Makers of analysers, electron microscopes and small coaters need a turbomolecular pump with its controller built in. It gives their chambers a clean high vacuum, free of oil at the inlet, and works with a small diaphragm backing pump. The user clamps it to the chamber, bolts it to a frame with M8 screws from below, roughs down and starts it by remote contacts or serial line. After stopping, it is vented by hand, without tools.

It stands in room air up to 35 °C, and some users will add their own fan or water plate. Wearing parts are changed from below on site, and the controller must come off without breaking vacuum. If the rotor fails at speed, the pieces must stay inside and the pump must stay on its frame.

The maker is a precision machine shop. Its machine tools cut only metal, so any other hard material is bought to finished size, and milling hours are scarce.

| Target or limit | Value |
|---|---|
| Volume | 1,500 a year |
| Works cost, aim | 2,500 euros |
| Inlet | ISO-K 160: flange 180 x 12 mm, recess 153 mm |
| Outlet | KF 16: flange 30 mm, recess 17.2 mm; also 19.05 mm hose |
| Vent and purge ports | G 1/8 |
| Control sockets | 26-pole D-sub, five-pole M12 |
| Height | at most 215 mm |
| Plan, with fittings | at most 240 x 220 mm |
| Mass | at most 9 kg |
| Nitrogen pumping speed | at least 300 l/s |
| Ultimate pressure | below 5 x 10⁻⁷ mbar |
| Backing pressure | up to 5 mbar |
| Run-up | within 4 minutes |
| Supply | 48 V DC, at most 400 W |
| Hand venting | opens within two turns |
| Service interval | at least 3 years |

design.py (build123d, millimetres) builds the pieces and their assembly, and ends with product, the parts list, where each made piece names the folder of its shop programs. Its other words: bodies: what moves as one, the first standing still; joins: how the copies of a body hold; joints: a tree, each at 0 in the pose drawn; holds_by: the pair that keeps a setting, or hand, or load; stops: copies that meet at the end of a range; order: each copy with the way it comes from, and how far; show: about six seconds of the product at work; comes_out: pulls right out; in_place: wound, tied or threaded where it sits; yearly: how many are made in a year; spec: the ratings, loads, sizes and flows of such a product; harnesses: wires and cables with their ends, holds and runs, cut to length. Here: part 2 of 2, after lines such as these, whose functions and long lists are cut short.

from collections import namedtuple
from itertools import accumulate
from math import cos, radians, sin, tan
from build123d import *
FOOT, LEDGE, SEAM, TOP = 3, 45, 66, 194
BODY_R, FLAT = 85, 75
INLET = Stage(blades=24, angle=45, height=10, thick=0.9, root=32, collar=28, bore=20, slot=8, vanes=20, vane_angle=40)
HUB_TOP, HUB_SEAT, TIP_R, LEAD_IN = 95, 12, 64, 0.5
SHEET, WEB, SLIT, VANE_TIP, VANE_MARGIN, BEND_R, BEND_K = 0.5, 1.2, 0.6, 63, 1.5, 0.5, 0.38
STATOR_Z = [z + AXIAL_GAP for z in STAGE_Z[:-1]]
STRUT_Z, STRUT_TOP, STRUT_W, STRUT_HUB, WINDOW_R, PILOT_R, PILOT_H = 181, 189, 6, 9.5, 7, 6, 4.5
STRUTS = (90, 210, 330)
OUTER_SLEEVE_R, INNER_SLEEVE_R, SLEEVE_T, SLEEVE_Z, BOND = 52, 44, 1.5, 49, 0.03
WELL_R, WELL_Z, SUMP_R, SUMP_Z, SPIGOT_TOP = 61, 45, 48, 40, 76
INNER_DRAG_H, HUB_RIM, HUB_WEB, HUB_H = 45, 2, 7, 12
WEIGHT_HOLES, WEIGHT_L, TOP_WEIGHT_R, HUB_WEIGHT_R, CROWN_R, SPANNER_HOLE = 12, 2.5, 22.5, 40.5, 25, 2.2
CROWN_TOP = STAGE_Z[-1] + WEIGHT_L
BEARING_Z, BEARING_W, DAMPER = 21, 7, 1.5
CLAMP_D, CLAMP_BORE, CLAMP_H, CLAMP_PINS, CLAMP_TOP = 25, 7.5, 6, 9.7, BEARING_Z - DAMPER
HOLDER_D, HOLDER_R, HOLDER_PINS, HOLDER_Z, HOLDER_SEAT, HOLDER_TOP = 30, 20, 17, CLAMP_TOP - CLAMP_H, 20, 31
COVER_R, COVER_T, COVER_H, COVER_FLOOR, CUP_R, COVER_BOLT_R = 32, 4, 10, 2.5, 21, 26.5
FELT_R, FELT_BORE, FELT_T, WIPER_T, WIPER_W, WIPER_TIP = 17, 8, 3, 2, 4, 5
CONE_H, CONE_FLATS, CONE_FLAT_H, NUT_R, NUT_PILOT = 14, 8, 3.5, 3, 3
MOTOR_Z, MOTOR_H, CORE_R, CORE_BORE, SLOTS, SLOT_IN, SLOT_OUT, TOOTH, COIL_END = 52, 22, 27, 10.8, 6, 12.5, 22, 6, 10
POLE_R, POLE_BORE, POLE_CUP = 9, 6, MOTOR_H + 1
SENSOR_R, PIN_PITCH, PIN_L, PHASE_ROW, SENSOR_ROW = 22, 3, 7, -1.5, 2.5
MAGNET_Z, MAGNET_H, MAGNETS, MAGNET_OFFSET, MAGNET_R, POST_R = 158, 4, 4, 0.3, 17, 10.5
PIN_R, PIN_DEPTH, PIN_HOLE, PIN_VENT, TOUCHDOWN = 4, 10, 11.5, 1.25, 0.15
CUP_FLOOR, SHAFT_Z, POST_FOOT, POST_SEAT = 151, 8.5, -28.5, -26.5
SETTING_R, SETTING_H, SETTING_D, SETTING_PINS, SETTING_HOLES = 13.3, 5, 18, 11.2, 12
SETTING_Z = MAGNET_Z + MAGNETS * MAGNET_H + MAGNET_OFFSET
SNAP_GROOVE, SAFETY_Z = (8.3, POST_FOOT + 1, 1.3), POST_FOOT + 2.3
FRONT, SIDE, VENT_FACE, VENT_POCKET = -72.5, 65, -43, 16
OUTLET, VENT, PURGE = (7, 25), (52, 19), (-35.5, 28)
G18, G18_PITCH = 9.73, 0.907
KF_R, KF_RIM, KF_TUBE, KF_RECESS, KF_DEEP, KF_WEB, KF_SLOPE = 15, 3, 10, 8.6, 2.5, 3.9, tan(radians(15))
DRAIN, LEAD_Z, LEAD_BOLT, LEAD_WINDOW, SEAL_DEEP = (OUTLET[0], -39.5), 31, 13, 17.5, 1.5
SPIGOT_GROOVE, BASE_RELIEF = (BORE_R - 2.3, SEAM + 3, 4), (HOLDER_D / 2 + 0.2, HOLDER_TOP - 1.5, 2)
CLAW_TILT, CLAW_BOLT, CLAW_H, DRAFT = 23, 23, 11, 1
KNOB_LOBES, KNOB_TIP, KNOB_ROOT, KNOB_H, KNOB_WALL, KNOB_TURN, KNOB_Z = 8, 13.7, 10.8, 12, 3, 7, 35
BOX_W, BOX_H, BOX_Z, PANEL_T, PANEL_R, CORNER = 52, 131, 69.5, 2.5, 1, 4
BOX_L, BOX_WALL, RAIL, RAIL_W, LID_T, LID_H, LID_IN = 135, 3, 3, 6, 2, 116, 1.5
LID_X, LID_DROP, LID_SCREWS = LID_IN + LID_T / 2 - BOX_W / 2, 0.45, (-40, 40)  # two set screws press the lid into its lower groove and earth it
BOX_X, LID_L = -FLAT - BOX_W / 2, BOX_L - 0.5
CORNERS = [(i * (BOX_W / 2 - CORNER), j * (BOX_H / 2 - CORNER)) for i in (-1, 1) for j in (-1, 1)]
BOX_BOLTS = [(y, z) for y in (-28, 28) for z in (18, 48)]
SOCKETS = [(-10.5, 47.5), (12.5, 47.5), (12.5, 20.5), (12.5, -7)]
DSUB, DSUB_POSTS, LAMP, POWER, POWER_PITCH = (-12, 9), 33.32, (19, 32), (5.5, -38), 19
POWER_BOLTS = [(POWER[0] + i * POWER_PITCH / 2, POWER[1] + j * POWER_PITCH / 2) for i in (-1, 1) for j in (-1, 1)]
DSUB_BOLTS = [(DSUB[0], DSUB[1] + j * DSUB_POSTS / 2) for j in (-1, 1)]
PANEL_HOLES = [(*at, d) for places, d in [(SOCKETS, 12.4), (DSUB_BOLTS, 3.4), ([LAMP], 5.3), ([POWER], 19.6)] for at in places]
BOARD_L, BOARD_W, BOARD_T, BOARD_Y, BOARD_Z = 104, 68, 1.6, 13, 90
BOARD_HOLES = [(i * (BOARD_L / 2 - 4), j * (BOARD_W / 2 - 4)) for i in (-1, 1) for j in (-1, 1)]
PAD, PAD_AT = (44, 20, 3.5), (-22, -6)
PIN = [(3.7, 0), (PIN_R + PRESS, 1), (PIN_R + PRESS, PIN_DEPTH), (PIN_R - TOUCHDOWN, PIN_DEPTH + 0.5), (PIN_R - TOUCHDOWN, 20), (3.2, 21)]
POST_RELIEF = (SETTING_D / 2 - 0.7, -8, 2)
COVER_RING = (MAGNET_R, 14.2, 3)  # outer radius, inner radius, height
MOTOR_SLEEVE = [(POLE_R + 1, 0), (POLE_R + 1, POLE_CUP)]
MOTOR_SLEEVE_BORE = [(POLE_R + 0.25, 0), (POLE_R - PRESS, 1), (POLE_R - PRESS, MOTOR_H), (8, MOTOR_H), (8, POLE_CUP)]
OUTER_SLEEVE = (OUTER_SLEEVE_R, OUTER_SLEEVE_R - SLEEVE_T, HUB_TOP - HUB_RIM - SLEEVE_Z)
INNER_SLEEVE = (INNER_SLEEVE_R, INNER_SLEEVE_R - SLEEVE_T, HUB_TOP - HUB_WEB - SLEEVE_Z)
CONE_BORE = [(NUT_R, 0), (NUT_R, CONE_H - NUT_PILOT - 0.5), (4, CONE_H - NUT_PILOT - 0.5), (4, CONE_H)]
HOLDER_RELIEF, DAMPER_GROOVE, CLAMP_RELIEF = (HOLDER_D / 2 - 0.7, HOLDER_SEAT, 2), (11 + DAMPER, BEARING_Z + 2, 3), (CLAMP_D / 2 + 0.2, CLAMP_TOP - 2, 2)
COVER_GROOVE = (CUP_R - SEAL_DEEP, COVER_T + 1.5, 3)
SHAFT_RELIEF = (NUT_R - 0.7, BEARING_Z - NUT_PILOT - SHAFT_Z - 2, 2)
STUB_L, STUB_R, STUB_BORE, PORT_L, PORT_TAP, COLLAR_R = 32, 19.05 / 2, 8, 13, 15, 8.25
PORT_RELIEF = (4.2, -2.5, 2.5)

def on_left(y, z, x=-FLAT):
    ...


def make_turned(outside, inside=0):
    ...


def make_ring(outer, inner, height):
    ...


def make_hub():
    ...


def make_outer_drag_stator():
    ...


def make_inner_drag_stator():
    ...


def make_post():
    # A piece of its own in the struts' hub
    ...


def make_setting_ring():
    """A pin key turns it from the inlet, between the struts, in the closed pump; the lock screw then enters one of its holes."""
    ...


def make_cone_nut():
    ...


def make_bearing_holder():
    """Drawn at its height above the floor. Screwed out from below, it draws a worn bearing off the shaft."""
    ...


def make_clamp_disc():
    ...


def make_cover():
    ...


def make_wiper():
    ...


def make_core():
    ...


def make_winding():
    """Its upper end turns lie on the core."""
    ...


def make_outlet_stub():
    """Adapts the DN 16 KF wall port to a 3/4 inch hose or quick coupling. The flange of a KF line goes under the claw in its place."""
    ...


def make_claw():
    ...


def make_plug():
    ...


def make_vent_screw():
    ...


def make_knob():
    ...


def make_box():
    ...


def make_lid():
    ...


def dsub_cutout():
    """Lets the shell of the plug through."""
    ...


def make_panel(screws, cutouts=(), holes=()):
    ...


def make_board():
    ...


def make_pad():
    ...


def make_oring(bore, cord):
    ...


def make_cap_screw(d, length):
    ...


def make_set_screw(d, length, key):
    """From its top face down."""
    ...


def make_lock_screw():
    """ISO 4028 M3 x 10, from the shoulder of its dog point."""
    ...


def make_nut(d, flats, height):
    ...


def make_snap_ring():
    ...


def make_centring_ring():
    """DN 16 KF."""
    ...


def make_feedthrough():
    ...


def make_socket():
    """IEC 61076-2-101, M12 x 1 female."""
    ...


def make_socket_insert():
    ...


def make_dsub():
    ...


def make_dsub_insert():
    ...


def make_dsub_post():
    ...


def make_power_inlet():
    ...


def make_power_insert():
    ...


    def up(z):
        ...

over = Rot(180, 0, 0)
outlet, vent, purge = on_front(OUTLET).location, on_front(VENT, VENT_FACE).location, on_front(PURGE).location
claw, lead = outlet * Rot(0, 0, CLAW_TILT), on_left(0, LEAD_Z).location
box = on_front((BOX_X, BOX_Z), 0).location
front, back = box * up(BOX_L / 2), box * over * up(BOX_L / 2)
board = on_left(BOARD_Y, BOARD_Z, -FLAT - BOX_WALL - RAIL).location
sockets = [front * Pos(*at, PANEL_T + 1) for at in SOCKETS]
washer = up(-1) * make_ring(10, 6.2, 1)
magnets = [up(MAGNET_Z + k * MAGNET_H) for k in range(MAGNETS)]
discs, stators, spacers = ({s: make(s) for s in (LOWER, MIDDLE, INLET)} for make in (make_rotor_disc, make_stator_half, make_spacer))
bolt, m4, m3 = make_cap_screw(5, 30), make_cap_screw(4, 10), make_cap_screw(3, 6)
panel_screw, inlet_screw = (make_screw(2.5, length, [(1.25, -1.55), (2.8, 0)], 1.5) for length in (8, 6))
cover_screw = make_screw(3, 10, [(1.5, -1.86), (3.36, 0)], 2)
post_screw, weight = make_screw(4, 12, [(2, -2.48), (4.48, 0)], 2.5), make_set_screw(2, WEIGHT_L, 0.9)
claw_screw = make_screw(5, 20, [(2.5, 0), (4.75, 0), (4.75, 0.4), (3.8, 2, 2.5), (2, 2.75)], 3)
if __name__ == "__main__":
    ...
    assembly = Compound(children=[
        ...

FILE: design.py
        up(STATOR_Z[4] + SHEET) * spacers[INLET],  # Tall spacer-1
        up(HUB_TOP) * make_hub(),  # Drag hub-1
        up(SLEEVE_Z) * make_ring(*OUTER_SLEEVE),  # Outer sleeve-1
        up(SLEEVE_Z) * make_ring(*INNER_SLEEVE),  # Inner sleeve-1
        *[at * weight for at in (Pos(TOP_WEIGHT_R, 0, CROWN_TOP), Pos(-HUB_WEIGHT_R, 0, HUB_TOP - HUB_H) * over)],  # Balance weight
        up(SPIGOT_TOP) * make_outer_drag_stator(),  # Outer drag stator-1
        up(SUMP_Z) * make_inner_drag_stator(),  # Inner drag stator-1
        up(CUP_FLOOR - PIN_DEPTH) * make_turned(PIN, PIN_VENT),  # Touchdown pin-1
        *[at * make_ring(MAGNET_R, 14, MAGNET_H) for at in magnets],  # Outer magnet
        up(MAGNET_Z + MAGNETS * MAGNET_H) * make_ring(*COVER_RING),  # Cover ring-1
        up(STRUT_Z) * make_post(),  # Magnet post-1
        up(STRUT_Z + SAFETY_Z) * make_ring(8, 4, 5),  # Safety bearing-1
        up(STRUT_Z + SAFETY_Z) * make_snap_ring(),  # Snap ring-1
        up(STRUT_Z + POST_SEAT) * make_ring(13.4, 10.7, MAGNET_Z + MAGNET_OFFSET - STRUT_Z - POST_SEAT),  # Wave spring-1
        *[at * up(MAGNET_OFFSET) * make_ring(13.5, POST_R, MAGNET_H) for at in magnets],  # Inner magnet
        up(SETTING_Z) * make_setting_ring(),  # Setting ring-1
        Rot(0, 0, STRUTS[0]) * Pos(SETTING_PINS, 0, SETTING_Z + SETTING_H) * make_lock_screw(),  # Lock screw-1
        up(STRUT_TOP) * post_screw,  # Post screw-1
        make_bearing_holder(),  # Bearing holder-1
        up(BEARING_Z) * make_ring(6.25, 4, BEARING_W),  # Bearing inner ring-1
        up(BEARING_Z) * make_ring(11, 6.3, BEARING_W),  # Bearing outer ring-1
        up(BEARING_Z + BEARING_W / 2) * make_oring(22, 2),  # Radial damper-1
        *[up(z) * make_oring(18, 2) for z in (BEARING_Z - DAMPER / 2, BEARING_Z + BEARING_W + DAMPER / 2)],  # Axial damper
        up(CLAMP_TOP - CLAMP_H) * make_clamp_disc(),  # Clamp disc-1
        up(BEARING_Z - CONE_H) * make_cone_nut(),  # Cone nut-1
        *[up(FOOT + COVER_FLOOR + k * FELT_T) * make_ring(FELT_R, FELT_BORE, FELT_T) for k in range(2)],  # Oil felt
        up(FOOT + COVER_FLOOR + 2 * FELT_T) * make_wiper(),  # Oil wiper-1
        up(FOOT) * make_cover(),  # Bearing cover-1
        up(FOOT + COVER_GROOVE[1] + 1.5) * make_oring(39, 2),  # Cover seal-1
        *[up(FOOT) * at * over * cover_screw for at in PolarLocations(COVER_BOLT_R, 3)],  # Cover screw
        up(MOTOR_Z) * make_core(),  # Motor core-1
        up(MOTOR_Z) * make_winding(),  # Motor winding-1
        Pos(-SENSOR_R, 0, MOTOR_Z - COIL_END) * make_turned([(1.5, -2), (1.5, 0)]),  # Thermistor-1
        up(MOTOR_Z) * make_ring(POLE_R, POLE_BORE, MOTOR_H),  # Motor magnet-1
        up(MOTOR_Z) * make_turned(MOTOR_SLEEVE, MOTOR_SLEEVE_BORE),  # Magnet sleeve-1
        lead * make_feedthrough(),  # Feedthrough-1
        lead * up(-SEAL_DEEP / 2) * make_oring(14, 2),  # Feedthrough seal-1
        *[lead * Pos(x, 0, 3) * make_cap_screw(3, 8) for x in (-LEAD_BOLT, LEAD_BOLT)],  # Feedthrough screw
        outlet * make_centring_ring(),  # Centring ring-1
        outlet * up(KF_WEB / 2) * make_oring(18, 5),  # Outlet seal-1
        outlet * up(KF_WEB) * make_outlet_stub(),  # Outlet stub-1
        claw * make_claw(),  # Outlet claw-1
        *[claw * Pos(x, 0, CLAW_H) * claw_screw for x in (-CLAW_BOLT, CLAW_BOLT)],  # Claw screw
        purge * make_plug(),  # Purge plug-1
        vent * make_vent_screw(),  # Vent screw-1
        vent * up(KNOB_Z) * Rot(0, 0, KNOB_TURN) * make_knob(),  # Vent knob-1
        *[at * up(-SEAL_DEEP / 2) * make_oring(10, 2) for at in (purge, vent)],  # Port seal
        box * make_box(),  # Drive box-1
        *[on_left(*at, -FLAT - BOX_WALL).location * m4 for at in BOX_BOLTS],  # Box screw
        on_left(0, BOX_Z - LID_DROP, LID_IN + LID_T - FLAT - BOX_W).location * make_lid(),  # Drive lid-1
        *[Pos(BOX_X + LID_X, y, BOX_Z - LID_DROP + LID_H / 2 + 6) * make_set_screw(2.5, 6, 1.3) for y in LID_SCREWS],  # Lid screw
        front * make_panel(CORNERS + POWER_BOLTS, [dsub_cutout()], PANEL_HOLES),  # Front panel-1
        back * make_panel(CORNERS),  # Back panel-1
        *[end * Pos(*at, PANEL_T) * panel_screw for end in (front, back) for at in CORNERS],  # Panel screw
        *[front * Pos(*at, PANEL_T) * inlet_screw for at in POWER_BOLTS],  # Inlet screw
        board * make_board(),  # Drive board-1
        board * Pos(*PAD_AT, -RAIL) * make_pad(),  # Thermal pad-1
        *[board * Pos(*at, BOARD_T) * m3 for at in BOARD_HOLES],  # Board screw
        *[at * make_socket() for at in sockets],  # Socket
        *[at * make_socket_insert() for at in sockets],  # Socket insert
        *[at * washer for at in sockets[:2]],  # Accessory washer
        sockets[2] * washer,  # Service washer-1
        sockets[3] * washer,  # Serial washer-1
        *[front * Pos(*at, -3) * make_nut(12, 14, 3) for at in SOCKETS],  # Socket nut
        front * Pos(*DSUB) * make_dsub(),  # Remote socket-1
        front * Pos(*DSUB) * make_dsub_insert(),  # Remote insert-1
        *[front * Pos(*at, PANEL_T) * make_dsub_post() for at in DSUB_BOLTS],  # Screw post
        front * Pos(*POWER) * make_power_inlet(),  # Power inlet-1
        front * Pos(*POWER) * make_power_insert(),  # Power insert-1
        front * Pos(*LAMP, PANEL_T) * make_turned([(2.5, -8), (2.5, 0), (3.1, 0), (2.6, 1)], 1.5),  # Lamp bezel-1
        front * Pos(*LAMP, -2) * make_nut(5, 7, 2),  # Lamp nut-1
        front * Pos(*LAMP, PANEL_T) * make_turned([(1.5, -9), (1.5, 1.5, 1)]),  # Lamp-1
    ])


def made(material, finish, *names):
    return {name: {"folder": name.lower().replace(" ", "_"), "material": material, "finish": finish} for name in names}


def bought(name, material, finish, **more):
    return {"bought": name, "material": material, "finish": finish, **more}


def thread(male, d, pitch, low, high, x=0, y=0):
    return {"male": male, "d": d, "pitch": pitch, "from": [x, y, low], "to": [x, y, high]}


def copies(name, last, first=1):
    return [f"{name}-{k}" for k in range(first, last + 1)]


def put(what, way=None, travel=40):
    step = {"put": [what] if isinstance(what, str) else what}
    return {**step, "from": way, "travel": travel} if way else step


def terminal(copy, at, out, row, pitch, by="solder"):
    return {"on": copy, "by": by, "at": at, "out": out, "row": row, "pitch": pitch}


def behind_panel(copy, place, depth, pitch):
    return terminal(copy, [BOX_X + place[0], depth - BOX_L / 2, BOX_Z + place[1]], BEHIND, ABOVE, pitch)


def feedthrough_pins(row, out):
    return terminal("Feedthrough-1", [out[0] * PIN_L - FLAT, 0, LEAD_Z + row], out, AHEAD, PIN_PITCH)


def header(ref, **more):
    return {"board": "Drive board-1", "ref": ref, **more}


def harness(name, after, first, second, way, size, amps, wires):
    """wires: net, pin at the first end, pin at the second, colour."""
    return {"name": name, "after": after, "ends": {"a": first, "b": second}, "runs": [["a", *way, "b"]],
            "wires": [[net, f"a.{a}", f"b.{b}", f"{size} {colour}", amps] for net, a, b, colour in wires]}


ABOVE, BELOW, AHEAD, BEHIND, LEFT, RIGHT = [0, 0, 1], [0, 0, -1], [0, -1, 0], [0, 1, 0], [-1, 0, 0], [1, 0, 0]
STEEL, FKM, SMCO = ("stainless steel 304", "stainless steel"), ("rubber FKM", "black rubber"), ("magnet SmCo", "nickel")
SHELL, INSERT, CARBON = ("brass", "nickel"), ("PA6", "black plastic"), ("carbon fibre CFRP", "black plastic")
HYBRID = bought("hybrid ball bearing 8 x 22 x 7, P4, open, Si3N4 balls, polyimide cage, for 90000 rpm in oil", "stainless steel 440C", "steel")
DISCS = [*copies("Lower rotor disc", 2), *copies("Middle rotor disc", 2), *copies("Inlet rotor disc", 2)]
HALVES = [*copies("Lower stator half", 4), *copies("Middle stator half", 4), *copies("Inlet stator half", 4)]
SPACERS = [*copies("Low spacer", 2), *copies("Middle spacer", 2), "Tall spacer-1", "Low spacer-3"]
WASHERS = [*copies("Accessory washer", 2), "Service washer-1", "Serial washer-1"]
SIDES = [BEHIND, LEFT, AHEAD, RIGHT] * 2
PHASES = [("U", 1, 1, "brown"), ("V", 2, 2, "black"), ("W", 3, 3, "grey")]
SENSOR = [("NTC", 1, 1, "white"), ("GND", 2, 2, "blue")]
BUS = [("A", 1, 1, "brown"), ("AUX", 2, 2, "white"), ("GND", 3, 3, "blue"), ("B", 4, 4, "black")]
REMOTE = [("AUX", 1, 1, "red"), ("RSTART", 2, 2, "yellow"), ("RSTANDBY", 3, 3, "orange"), ("RSPEED", 4, 4, "violet"), ("GND", 6, 5, "black")]

pieces = {
    **made("aluminium 6061-T6", "aluminium", "Base", "Housing", "Low spacer", "Middle spacer", "Tall spacer", "Outer drag stator", "Inner drag stator", "Bearing cover", "Outlet stub", "Clamp disc"),
    **made("aluminium 7075-T6", "aluminium", "Shaft", "Lower rotor disc", "Middle rotor disc", "Inlet rotor disc", "Drag hub", "Cover ring"),
    **made("aluminium 5052-H32", "aluminium", "Lower stator half", "Middle stator half", "Inlet stator half"),
    **made("stainless steel 304", "stainless steel", "Magnet post", "Setting ring", "Bearing holder", "Cone nut", "Vent screw"),
    **made("stainless steel 420", "stainless steel", "Touchdown pin"),
    **made("titanium grade 5", "titanium", "Magnet sleeve"),
    **made("bronze CuSn12", "bronze", "Purge plug"),
    **made("felt", "white felt", "Oil felt", "Oil wiper"),  # soaked with about 3 ml of vacuum oil; none of it lies free
    **made("electrical steel NO20", "steel", "Motor core"),  # epoxy-coated but for bore and seat
    **made("copper winding", "copper", "Motor winding"),
    **made("PA6-GF30", "black plastic", "Outlet claw", "Vent knob"),
    **made("aluminium 6063-T6", "#687276 paint", "Drive box"),
    **made("aluminium 5052-H32", "#687276 paint", "Drive lid", "Front panel", "Back panel"),
    **made("FR4", "green plastic", "Drive board"),
    "Label band": bought("self-adhesive label film 20 x 440", "PET", "#a3182b plastic", flexible=True),
    # Carbon tube is sold cut and ground to size. At full speed it grows 0.06 on the radius, as the hub does
    "Outer sleeve": bought("carbon fibre tube 104 x 101 x 44, filament-wound, hoop modulus 150 GPa, 150 C epoxy, ground", *CARBON, grams=34),
    "Inner sleeve": bought("carbon fibre tube 88 x 85 x 39, filament-wound, hoop modulus 150 GPa, 150 C epoxy, ground", *CARBON, grams=25),
    "Foot": {"bought": "FOOT 20x3"},
    "Housing screw": bought("ISO4762 M5x30", *STEEL),
    "Box screw": bought("ISO4762 M4x10", *STEEL),
    "Board screw": bought("ISO4762 M3x6", *STEEL),
    "Feedthrough screw": bought("ISO4762 M3x8", *STEEL),
    "Cover screw": bought("ISO10642 M3x10", *STEEL),
    "Panel screw": bought("ISO10642 M2.5x8", *STEEL),
    "Inlet screw": bought("ISO10642 M2.5x6", *STEEL),
    "Claw screw": bought("ISO7380 M5x20", *STEEL),
    "Post screw": bought("ISO10642 M4x12", *STEEL),
    "Lock screw": bought("dog point set screw ISO 4028 M3 x 10", *STEEL, threads=[thread(True, 3, 0.5, 0, 8.5)]),
    "Balance weight": bought("ISO4026 M2x2.5", *STEEL),
    "Lid screw": bought("ISO4026 M2.5x6", *STEEL),
    "Earth screw": bought("ISO4762 M4x8", *STEEL),
    "Earth washer": bought("ISO7089 M4", *STEEL),
    "Housing seal": bought("ORING 133x3", *FKM),
    "Cover seal": bought("ORING 39x2", *FKM),
    "Feedthrough seal": bought("ORING 14x2", *FKM),
    "Port seal": bought("ORING 10x2", *FKM),
    "Outlet seal": bought("ORING 18x5", *FKM),
    "Radial damper": bought("ORING 22x2", *FKM),
    "Axial damper": bought("ORING 18x2", *FKM),
    "Centring ring": bought("KF16 centring ring", *STEEL),
    "Bearing inner ring": HYBRID,
    "Bearing outer ring": HYBRID,
    # Its inner ring turns when the pin touches down
    "Safety bearing": bought("hybrid ball bearing 8 x 16 x 5, open, full set of Si3N4 balls, dry, vacuum cleaned", "stainless steel 440C", "steel"),
    "Snap ring": bought("snap ring for a 16 bore, 1.2 thick", "stainless spring steel 301", "stainless steel", flexible=True),
    "Outer magnet": bought("SmCo ring magnet 34 x 28 x 4, axially magnetised", *SMCO, grams=10),
    "Inner magnet": bought("SmCo ring magnet 27 x 21 x 4, axially magnetised", *SMCO, grams=8),
    "Motor magnet": bought("SmCo two-pole ring magnet 18 x 12 x 22, ground", *SMCO, grams=26),
    "Wave spring": bought("multi-turn wave spring 26.8 x 21.4, free length 7.2, 130 N at 3.8", "stainless spring steel 301", "stainless steel", grams=2),
    "Thermistor": bought("NTC thermistor 10k with PTFE leads", "glass", "black plastic"),
    "Feedthrough": bought("glass-sealed vacuum feedthrough, 5 pins, 10 A", *STEEL, grams=22),
    "Thermal pad": bought("self-adhesive thermal gap pad 44 x 20 x 3.5, 5 W/mK", "silicone", "grey rubber"),
    "Socket": bought("M12 panel socket, 5 poles", *SHELL, threads=[thread(True, 12, 1, -11, 0)]),
    "Socket insert": bought("M12 panel socket, 5 poles", *INSERT),
    "Socket nut": bought("panel nut M12 x 1", *SHELL, threads=[thread(False, 12, 1, 0, 3)]),
    "Accessory washer": bought("nylon washer 20 x 12.4 x 1", "PA6", "#7d2a35 plastic"),
    "Service washer": bought("nylon washer 20 x 12.4 x 1", "PA6", "grey plastic"),
    "Serial washer": bought("nylon washer 20 x 12.4 x 1", *INSERT),
    "Remote socket": bought("D-sub HD 26 panel socket", *SHELL, threads=[thread(False, 3, 0.5, -3.5, 0, y=j * DSUB_POSTS / 2) for j in (-1, 1)]),
    "Remote insert": bought("D-sub HD 26 panel socket", *INSERT),
    "Screw post": bought("D-sub screw post M3", *SHELL, threads=[thread(True, 3, 0.5, -6, 0)]),
    "Power inlet": bought("flanged DC inlet, 3 poles, 48 V 13 A", "brass", "brass", threads=[thread(False, 2.5, 0.45, -3.5, 0, x - POWER[0], y - POWER[1]) for x, y in POWER_BOLTS]),
    "Power insert": bought("flanged DC inlet, 3 poles, 48 V 13 A", *INSERT),
    "Lamp bezel": bought("panel LED 3 mm green, 2 V 5 mA 0.01 W", *SHELL, threads=[thread(True, 5, 0.5, -8, 0)]),
    "Lamp nut": bought("panel nut M5 x 0.5", *SHELL, threads=[thread(False, 5, 0.5, 0, 2)]),
    "Lamp": bought("panel LED 3 mm green, 2 V 5 mA 0.01 W", "PC", "#10241c plastic"),
}
for name, threads in {
    "Base": [thread(False, HOLDER_D, 1, HOLDER_SEAT, BASE_RELIEF[1]),
             *[{"male": False, "d": G18, "pitch": G18_PITCH, "from": [x, y + SEAL_DEEP, z], "to": [x, y + PORT_TAP, z]} for (x, z), y in [(VENT, VENT_FACE), (PURGE, FRONT)]]],
    "Bearing holder": [thread(True, HOLDER_D, 1, HOLDER_SEAT + 2, HOLDER_TOP - 3), thread(False, CLAMP_D, 1, HOLDER_Z, CLAMP_RELIEF[1])],
    "Clamp disc": [thread(True, CLAMP_D, 1, 0, CLAMP_H)],
    "Vent screw": [thread(True, G18, G18_PITCH, -PORT_L, PORT_RELIEF[1])],
    "Purge plug": [thread(True, G18, G18_PITCH, -PORT_L, PORT_RELIEF[1])],
    "Shaft": [thread(True, 2 * NUT_R, 1, 0, SHAFT_RELIEF[1])],
    "Cone nut": [thread(False, 2 * NUT_R, 1, 0, CONE_BORE[1][1])],
    "Magnet post": [thread(True, SETTING_D, 1, POST_RELIEF[1] + 2, 0)],
    "Setting ring": [thread(False, SETTING_D, 1, 0, SETTING_H)],
}.items():
    pieces[name]["threads"] = threads

product = {
    "name": "Turbomolecular drag pump with drive",
    "yearly": 1500,
    "pieces": pieces,
    "bodies": {
        "frame": ["Base-1"],
        "rotor": ["Shaft-1", *DISCS, "Drag hub-1", "Outer sleeve-1", "Inner sleeve-1", "Touchdown pin-1", *copies("Outer magnet", MAGNETS), "Cover ring-1",
                  "Motor magnet-1", "Magnet sleeve-1", "Bearing inner ring-1", "Cone nut-1", *copies("Balance weight", 2)],
        "vent": ["Vent screw-1", "Vent knob-1"],
    },
    "joins": [
        # Discs, hub, bearing magnets and inner drag stator are shrunk: the outer piece briefly at 150 C, the inner in liquid nitrogen.
        # The titanium sleeve is heated to 450 C, where its bore is 0.03 larger than the magnet
        *[[copy, "Shaft-1", "press"] for copy in [*DISCS, "Drag hub-1", "Touchdown pin-1", *copies("Outer magnet", MAGNETS), "Cover ring-1", "Bearing inner ring-1"]],
        ["Outer sleeve-1", "Drag hub-1", "glue"], ["Inner sleeve-1", "Drag hub-1", "glue"],
        ["Motor magnet-1", "Shaft-1", "glue"], ["Magnet sleeve-1", "Motor magnet-1", "press"],
        ["Motor core-1", "Base-1", "glue"], ["Motor winding-1", "Motor core-1", "glue"], ["Thermistor-1", "Motor winding-1", "glue"],  # impregnating resin
        ["Inner drag stator-1", "Base-1", "press"], ["Magnet post-1", "Housing-1", "press"], ["Safety bearing-1", "Magnet post-1", "press"],
        ["Vent knob-1", "Vent screw-1", "overmould"], ["Label band-1", "Housing-1", "glue"],
        ["Thermal pad-1", "Drive box-1", "glue"],
        *[[f"Socket insert-{k}", f"Socket-{k}", "press"] for k in range(1, 5)],  # keyed in their shells as sold
        *[[copy, "Base-1", "glue"] for copy in copies("Foot", 4)],
    ],
    "joints": [
        # The ball bearing holds the rotor's foot and the magnets centre its top; their setting ring is turned and locked at the works
        {"name": "rotor", "type": "hinge", "on": "frame", "moves": "rotor", "at": [0, 0, BEARING_Z + BEARING_W / 2], "axis": BELOW},
        {"name": "vent", "type": "screw", "on": "frame", "moves": "vent", "at": [VENT[0], VENT_FACE, VENT[1]], "axis": AHEAD, "pitch": G18_PITCH, "range": [0, 14 * 360], "comes_out": True,
         "holds_by": ["Port seal-2", "Vent screw-1"]},
    ],
    "stops": [{"joint": "vent", "at": 0, "between": ["Vent screw-1", "Base-1"]}],
    "order": [
        put("Base-1"),
        {"group": "motor", "steps": [put("Motor core-1"), {"put": ["Motor winding-1"], "in_place": "wound"}, put("Thermistor-1", BELOW)]},
        put("@motor", ABOVE, 60),
        put("Feedthrough seal-1", LEFT), put("Feedthrough-1", LEFT), put(copies("Feedthrough screw", 2), LEFT),
        put("Inner drag stator-1", ABOVE, 60), put("Outer drag stator-1", ABOVE, 60),
        {"group": "magnet", "steps": [put("Magnet sleeve-1"), put("Motor magnet-1", BELOW)]},
        {"group": "rotor", "steps": [
            put("Shaft-1"),
            *[put(copy, ABOVE) for copy in ["Touchdown pin-1", *copies("Outer magnet", MAGNETS), "Cover ring-1"]],
            *[put(copy, BELOW, 170) for copy in [*DISCS[::-1], "Drag hub-1", "Inner sleeve-1", "Outer sleeve-1", "@magnet"]],
            # The whole rotor is balanced to G 2.5 in two planes; the number, length and places of the weights vary
            put("Balance weight-1", ABOVE), put("Balance weight-2", BELOW, 80)]},
        put("@rotor", ABOVE, 100),
        {"group": "holder", "steps": [put("Bearing holder-1"), put(["Axial damper-2", "Radial damper-1"], BELOW)]},
        put("@holder", BELOW), put(["Bearing inner ring-1", "Bearing outer ring-1"], BELOW),
        put("Cone nut-1", BELOW), put("Axial damper-1", BELOW), put("Clamp disc-1", BELOW),
        *[step for k, spacer in enumerate(SPACERS) for step in (put(HALVES[2 * k], SIDES[k], 90), put(HALVES[2 * k + 1], SIDES[k + 2], 90), put(spacer, ABOVE, 90))],
        put("Housing seal-1", ABOVE, 120),
        {"group": "post", "steps": [
            put("Magnet post-1"), put("Safety bearing-1", BELOW), put("Snap ring-1", BELOW),
            *[put(copy, ABOVE) for copy in ["Wave spring-1", *copies("Inner magnet", MAGNETS), "Setting ring-1"]]]},
        {"group": "housing", "steps": [put("Housing-1"), put("@post", BELOW, 140), put("Post screw-1", ABOVE)]},
        put("@housing", ABOVE, 120), put(copies("Housing screw", 8), BELOW, 80), put("Lock screw-1", ABOVE),
        {"group": "cover", "steps": [put("Bearing cover-1"), *[put(copy, ABOVE) for copy in ["Cover seal-1", *copies("Oil felt", 2), "Oil wiper-1"]]]},
        put("@cover", BELOW), put(copies("Cover screw", 3), BELOW), put(copies("Foot", 4), BELOW), put("Earth washer-1", BEHIND), put("Earth screw-1", BEHIND),
        *[put(copy, AHEAD) for copy in ["Centring ring-1", "Outlet seal-1", "Outlet stub-1", "Outlet claw-1", copies("Claw screw", 2), copies("Port seal", 2), "Purge plug-1"]],
        {"group": "vent", "steps": [put("Vent screw-1"), put("Vent knob-1", AHEAD)]},  # the knob is moulded over the screw
        put("@vent", AHEAD, 50),
        {"put": ["Label band-1"], "in_place": "wound"},
        *[put(copy, LEFT, 70) for copy in ["Drive box-1", copies("Box screw", 4), "Thermal pad-1", "Drive board-1", copies("Board screw", 4)]],
        {"group": "panel", "steps": [
            put("Front panel-1"), put(WASHERS, AHEAD), put([*copies("Socket", 4), *copies("Socket insert", 4)], AHEAD), put(copies("Socket nut", 4), BEHIND),
            put(["Remote socket-1", "Remote insert-1"], BEHIND), put(copies("Screw post", 2), AHEAD),
            put(["Power inlet-1", "Power insert-1"], BEHIND), put(copies("Inlet screw", 4), AHEAD), put(["Lamp bezel-1", "Lamp-1"], AHEAD), put("Lamp nut-1", BEHIND)]},
        put("@panel", AHEAD), put(copies("Panel screw", 4), AHEAD),
        put("Drive lid-1", BEHIND, 140), put("Back panel-1", BEHIND), put(copies("Panel screw", 8, 5), BEHIND), put(copies("Lid screw", 2), ABOVE),
    ],
    "harnesses": [  # only the poles that this drive uses are wired
        harness("Winding leads", "@motor", terminal("Motor winding-1", [-SLOT_IN - 3, 0, MOTOR_Z - COIL_END], BELOW, AHEAD, PIN_PITCH, "lead"),
                feedthrough_pins(PHASE_ROW, RIGHT), [95, [-11, -10, 37], [-16, -15, 36], [-20, -6, 35], [-30, 0, 30]], "AWG18 PTFE", 7.5, PHASES),
        harness("Thermistor leads", "@motor", terminal("Thermistor-1", [-SENSOR_R, 0, MOTOR_Z - COIL_END - 2], BELOW, AHEAD, 1, "lead"),
                feedthrough_pins(SENSOR_ROW, RIGHT), [88, [-13, 8, 37], [-15, 16, 37], [-21, 8, 35], [-30, 0, 34]], "AWG28 PTFE", 0.01, SENSOR),
        harness("Motor", "Board screw-1", header("J2"), feedthrough_pins(PHASE_ROW, LEFT), [80], "AWG18 PTFE", 7.5, PHASES),
        harness("Temperature", "Board screw-1", header("J3", keyed="blue housing"), feedthrough_pins(SENSOR_ROW, LEFT), [80], "AWG26", 0.01, SENSOR),
        harness("Supply", "@panel", header("J1"), behind_panel("Power insert-1", POWER, 10, 4), [70], "AWG18 PTFE", 7.5, [("VIN", 1, 1, "red"), ("GND", 2, 2, "black")]),
        harness("Earth", "@panel", behind_panel("Power insert-1", (POWER[0] + 4, POWER[1]), 10, 4),
                terminal("Box screw-1", [-FLAT - BOX_WALL, *BOX_BOLTS[0]], ABOVE, LEFT, 4, "ring M4"), [60], "AWG18 PTFE", 0.01, [("FE", 1, 1, "green-yellow")]),
        harness("Accessory A", "@panel", header("J4", keyed="red housing"), behind_panel("Socket insert-1", SOCKETS[0], 8.5, 3), [60], "AWG26", 0.2, [("AUX", 1, 1, "red"), ("OUTA", 2, 2, "black")]),
        harness("Accessory B", "@panel", header("J5", keyed="white housing"), behind_panel("Socket insert-2", SOCKETS[1], 8.5, 3), [55], "AWG26", 0.2, [("AUX", 1, 1, "red"), ("OUTB", 2, 2, "black")]),
        harness("Lamp", "@panel", header("J6"), behind_panel("Lamp-1", LAMP, 6.5, 2), [55], "AWG26", 0.01, [("LED", 1, 1, "green"), ("LEDK", 3, 2, "black")]),
        harness("Service", "@panel", header("J7"), behind_panel("Socket insert-3", SOCKETS[2], 8.5, 2), [50], "AWG26", 0.2, BUS),
        harness("Remote", "@panel", header("J8"), behind_panel("Remote insert-1", DSUB, 6.2, 2.29), [60], "AWG26", 0.1, REMOTE),
        harness("Serial", "@panel", header("J9"), behind_panel("Socket insert-4", SOCKETS[3], 8.5, 2), [55], "AWG26", 0.2, BUS),
    ],
    "show": [{"light": True, "seconds": 0.5}, {"move": {"rotor": 1440}, "seconds": 4}, {"move": {"vent": 720}, "seconds": 1}, {"move": {"vent": 0}, "seconds": 1}],
    "spec": {
        "mates": [["Housing-1", "ISO-K160 flange", [0, 0, TOP], ABOVE], ["Base-1", "KF16 port", [OUTLET[0], FRONT, OUTLET[1]], AHEAD],
                  ["Outlet stub-1", "tube 19.05", [OUTLET[0], FRONT - KF_WEB - STUB_L, OUTLET[1]], AHEAD], ["Base-1", "M8"], ["Base-1", "G1/8"]],
        # Only the inlet flange is baked. The watts are the peak of a run-up of under 3 minutes; at speed it takes about 20
        "vacuum": ["Housing-1", "Base-1"], "mbar": 1e-7, "bake_c": 100, "rpm": 60000, "volts": 48, "watts": 330, "grams": 7700,
        "flows": [{"of": "air", "bar": 1, "in": [0, -40, STRUT_Z + 4], "out": [OUTLET[0], FRONT - KF_WEB - STUB_L + 2, OUTLET[1]]},
                  {"of": "air", "bar": 1, "in": [VENT[0], VENT_FACE + 20, VENT[1]], "out": [VENT[0], 0, WELL_Z + 2]}],  # from behind the vent screw, which opens within a turn
    },
}
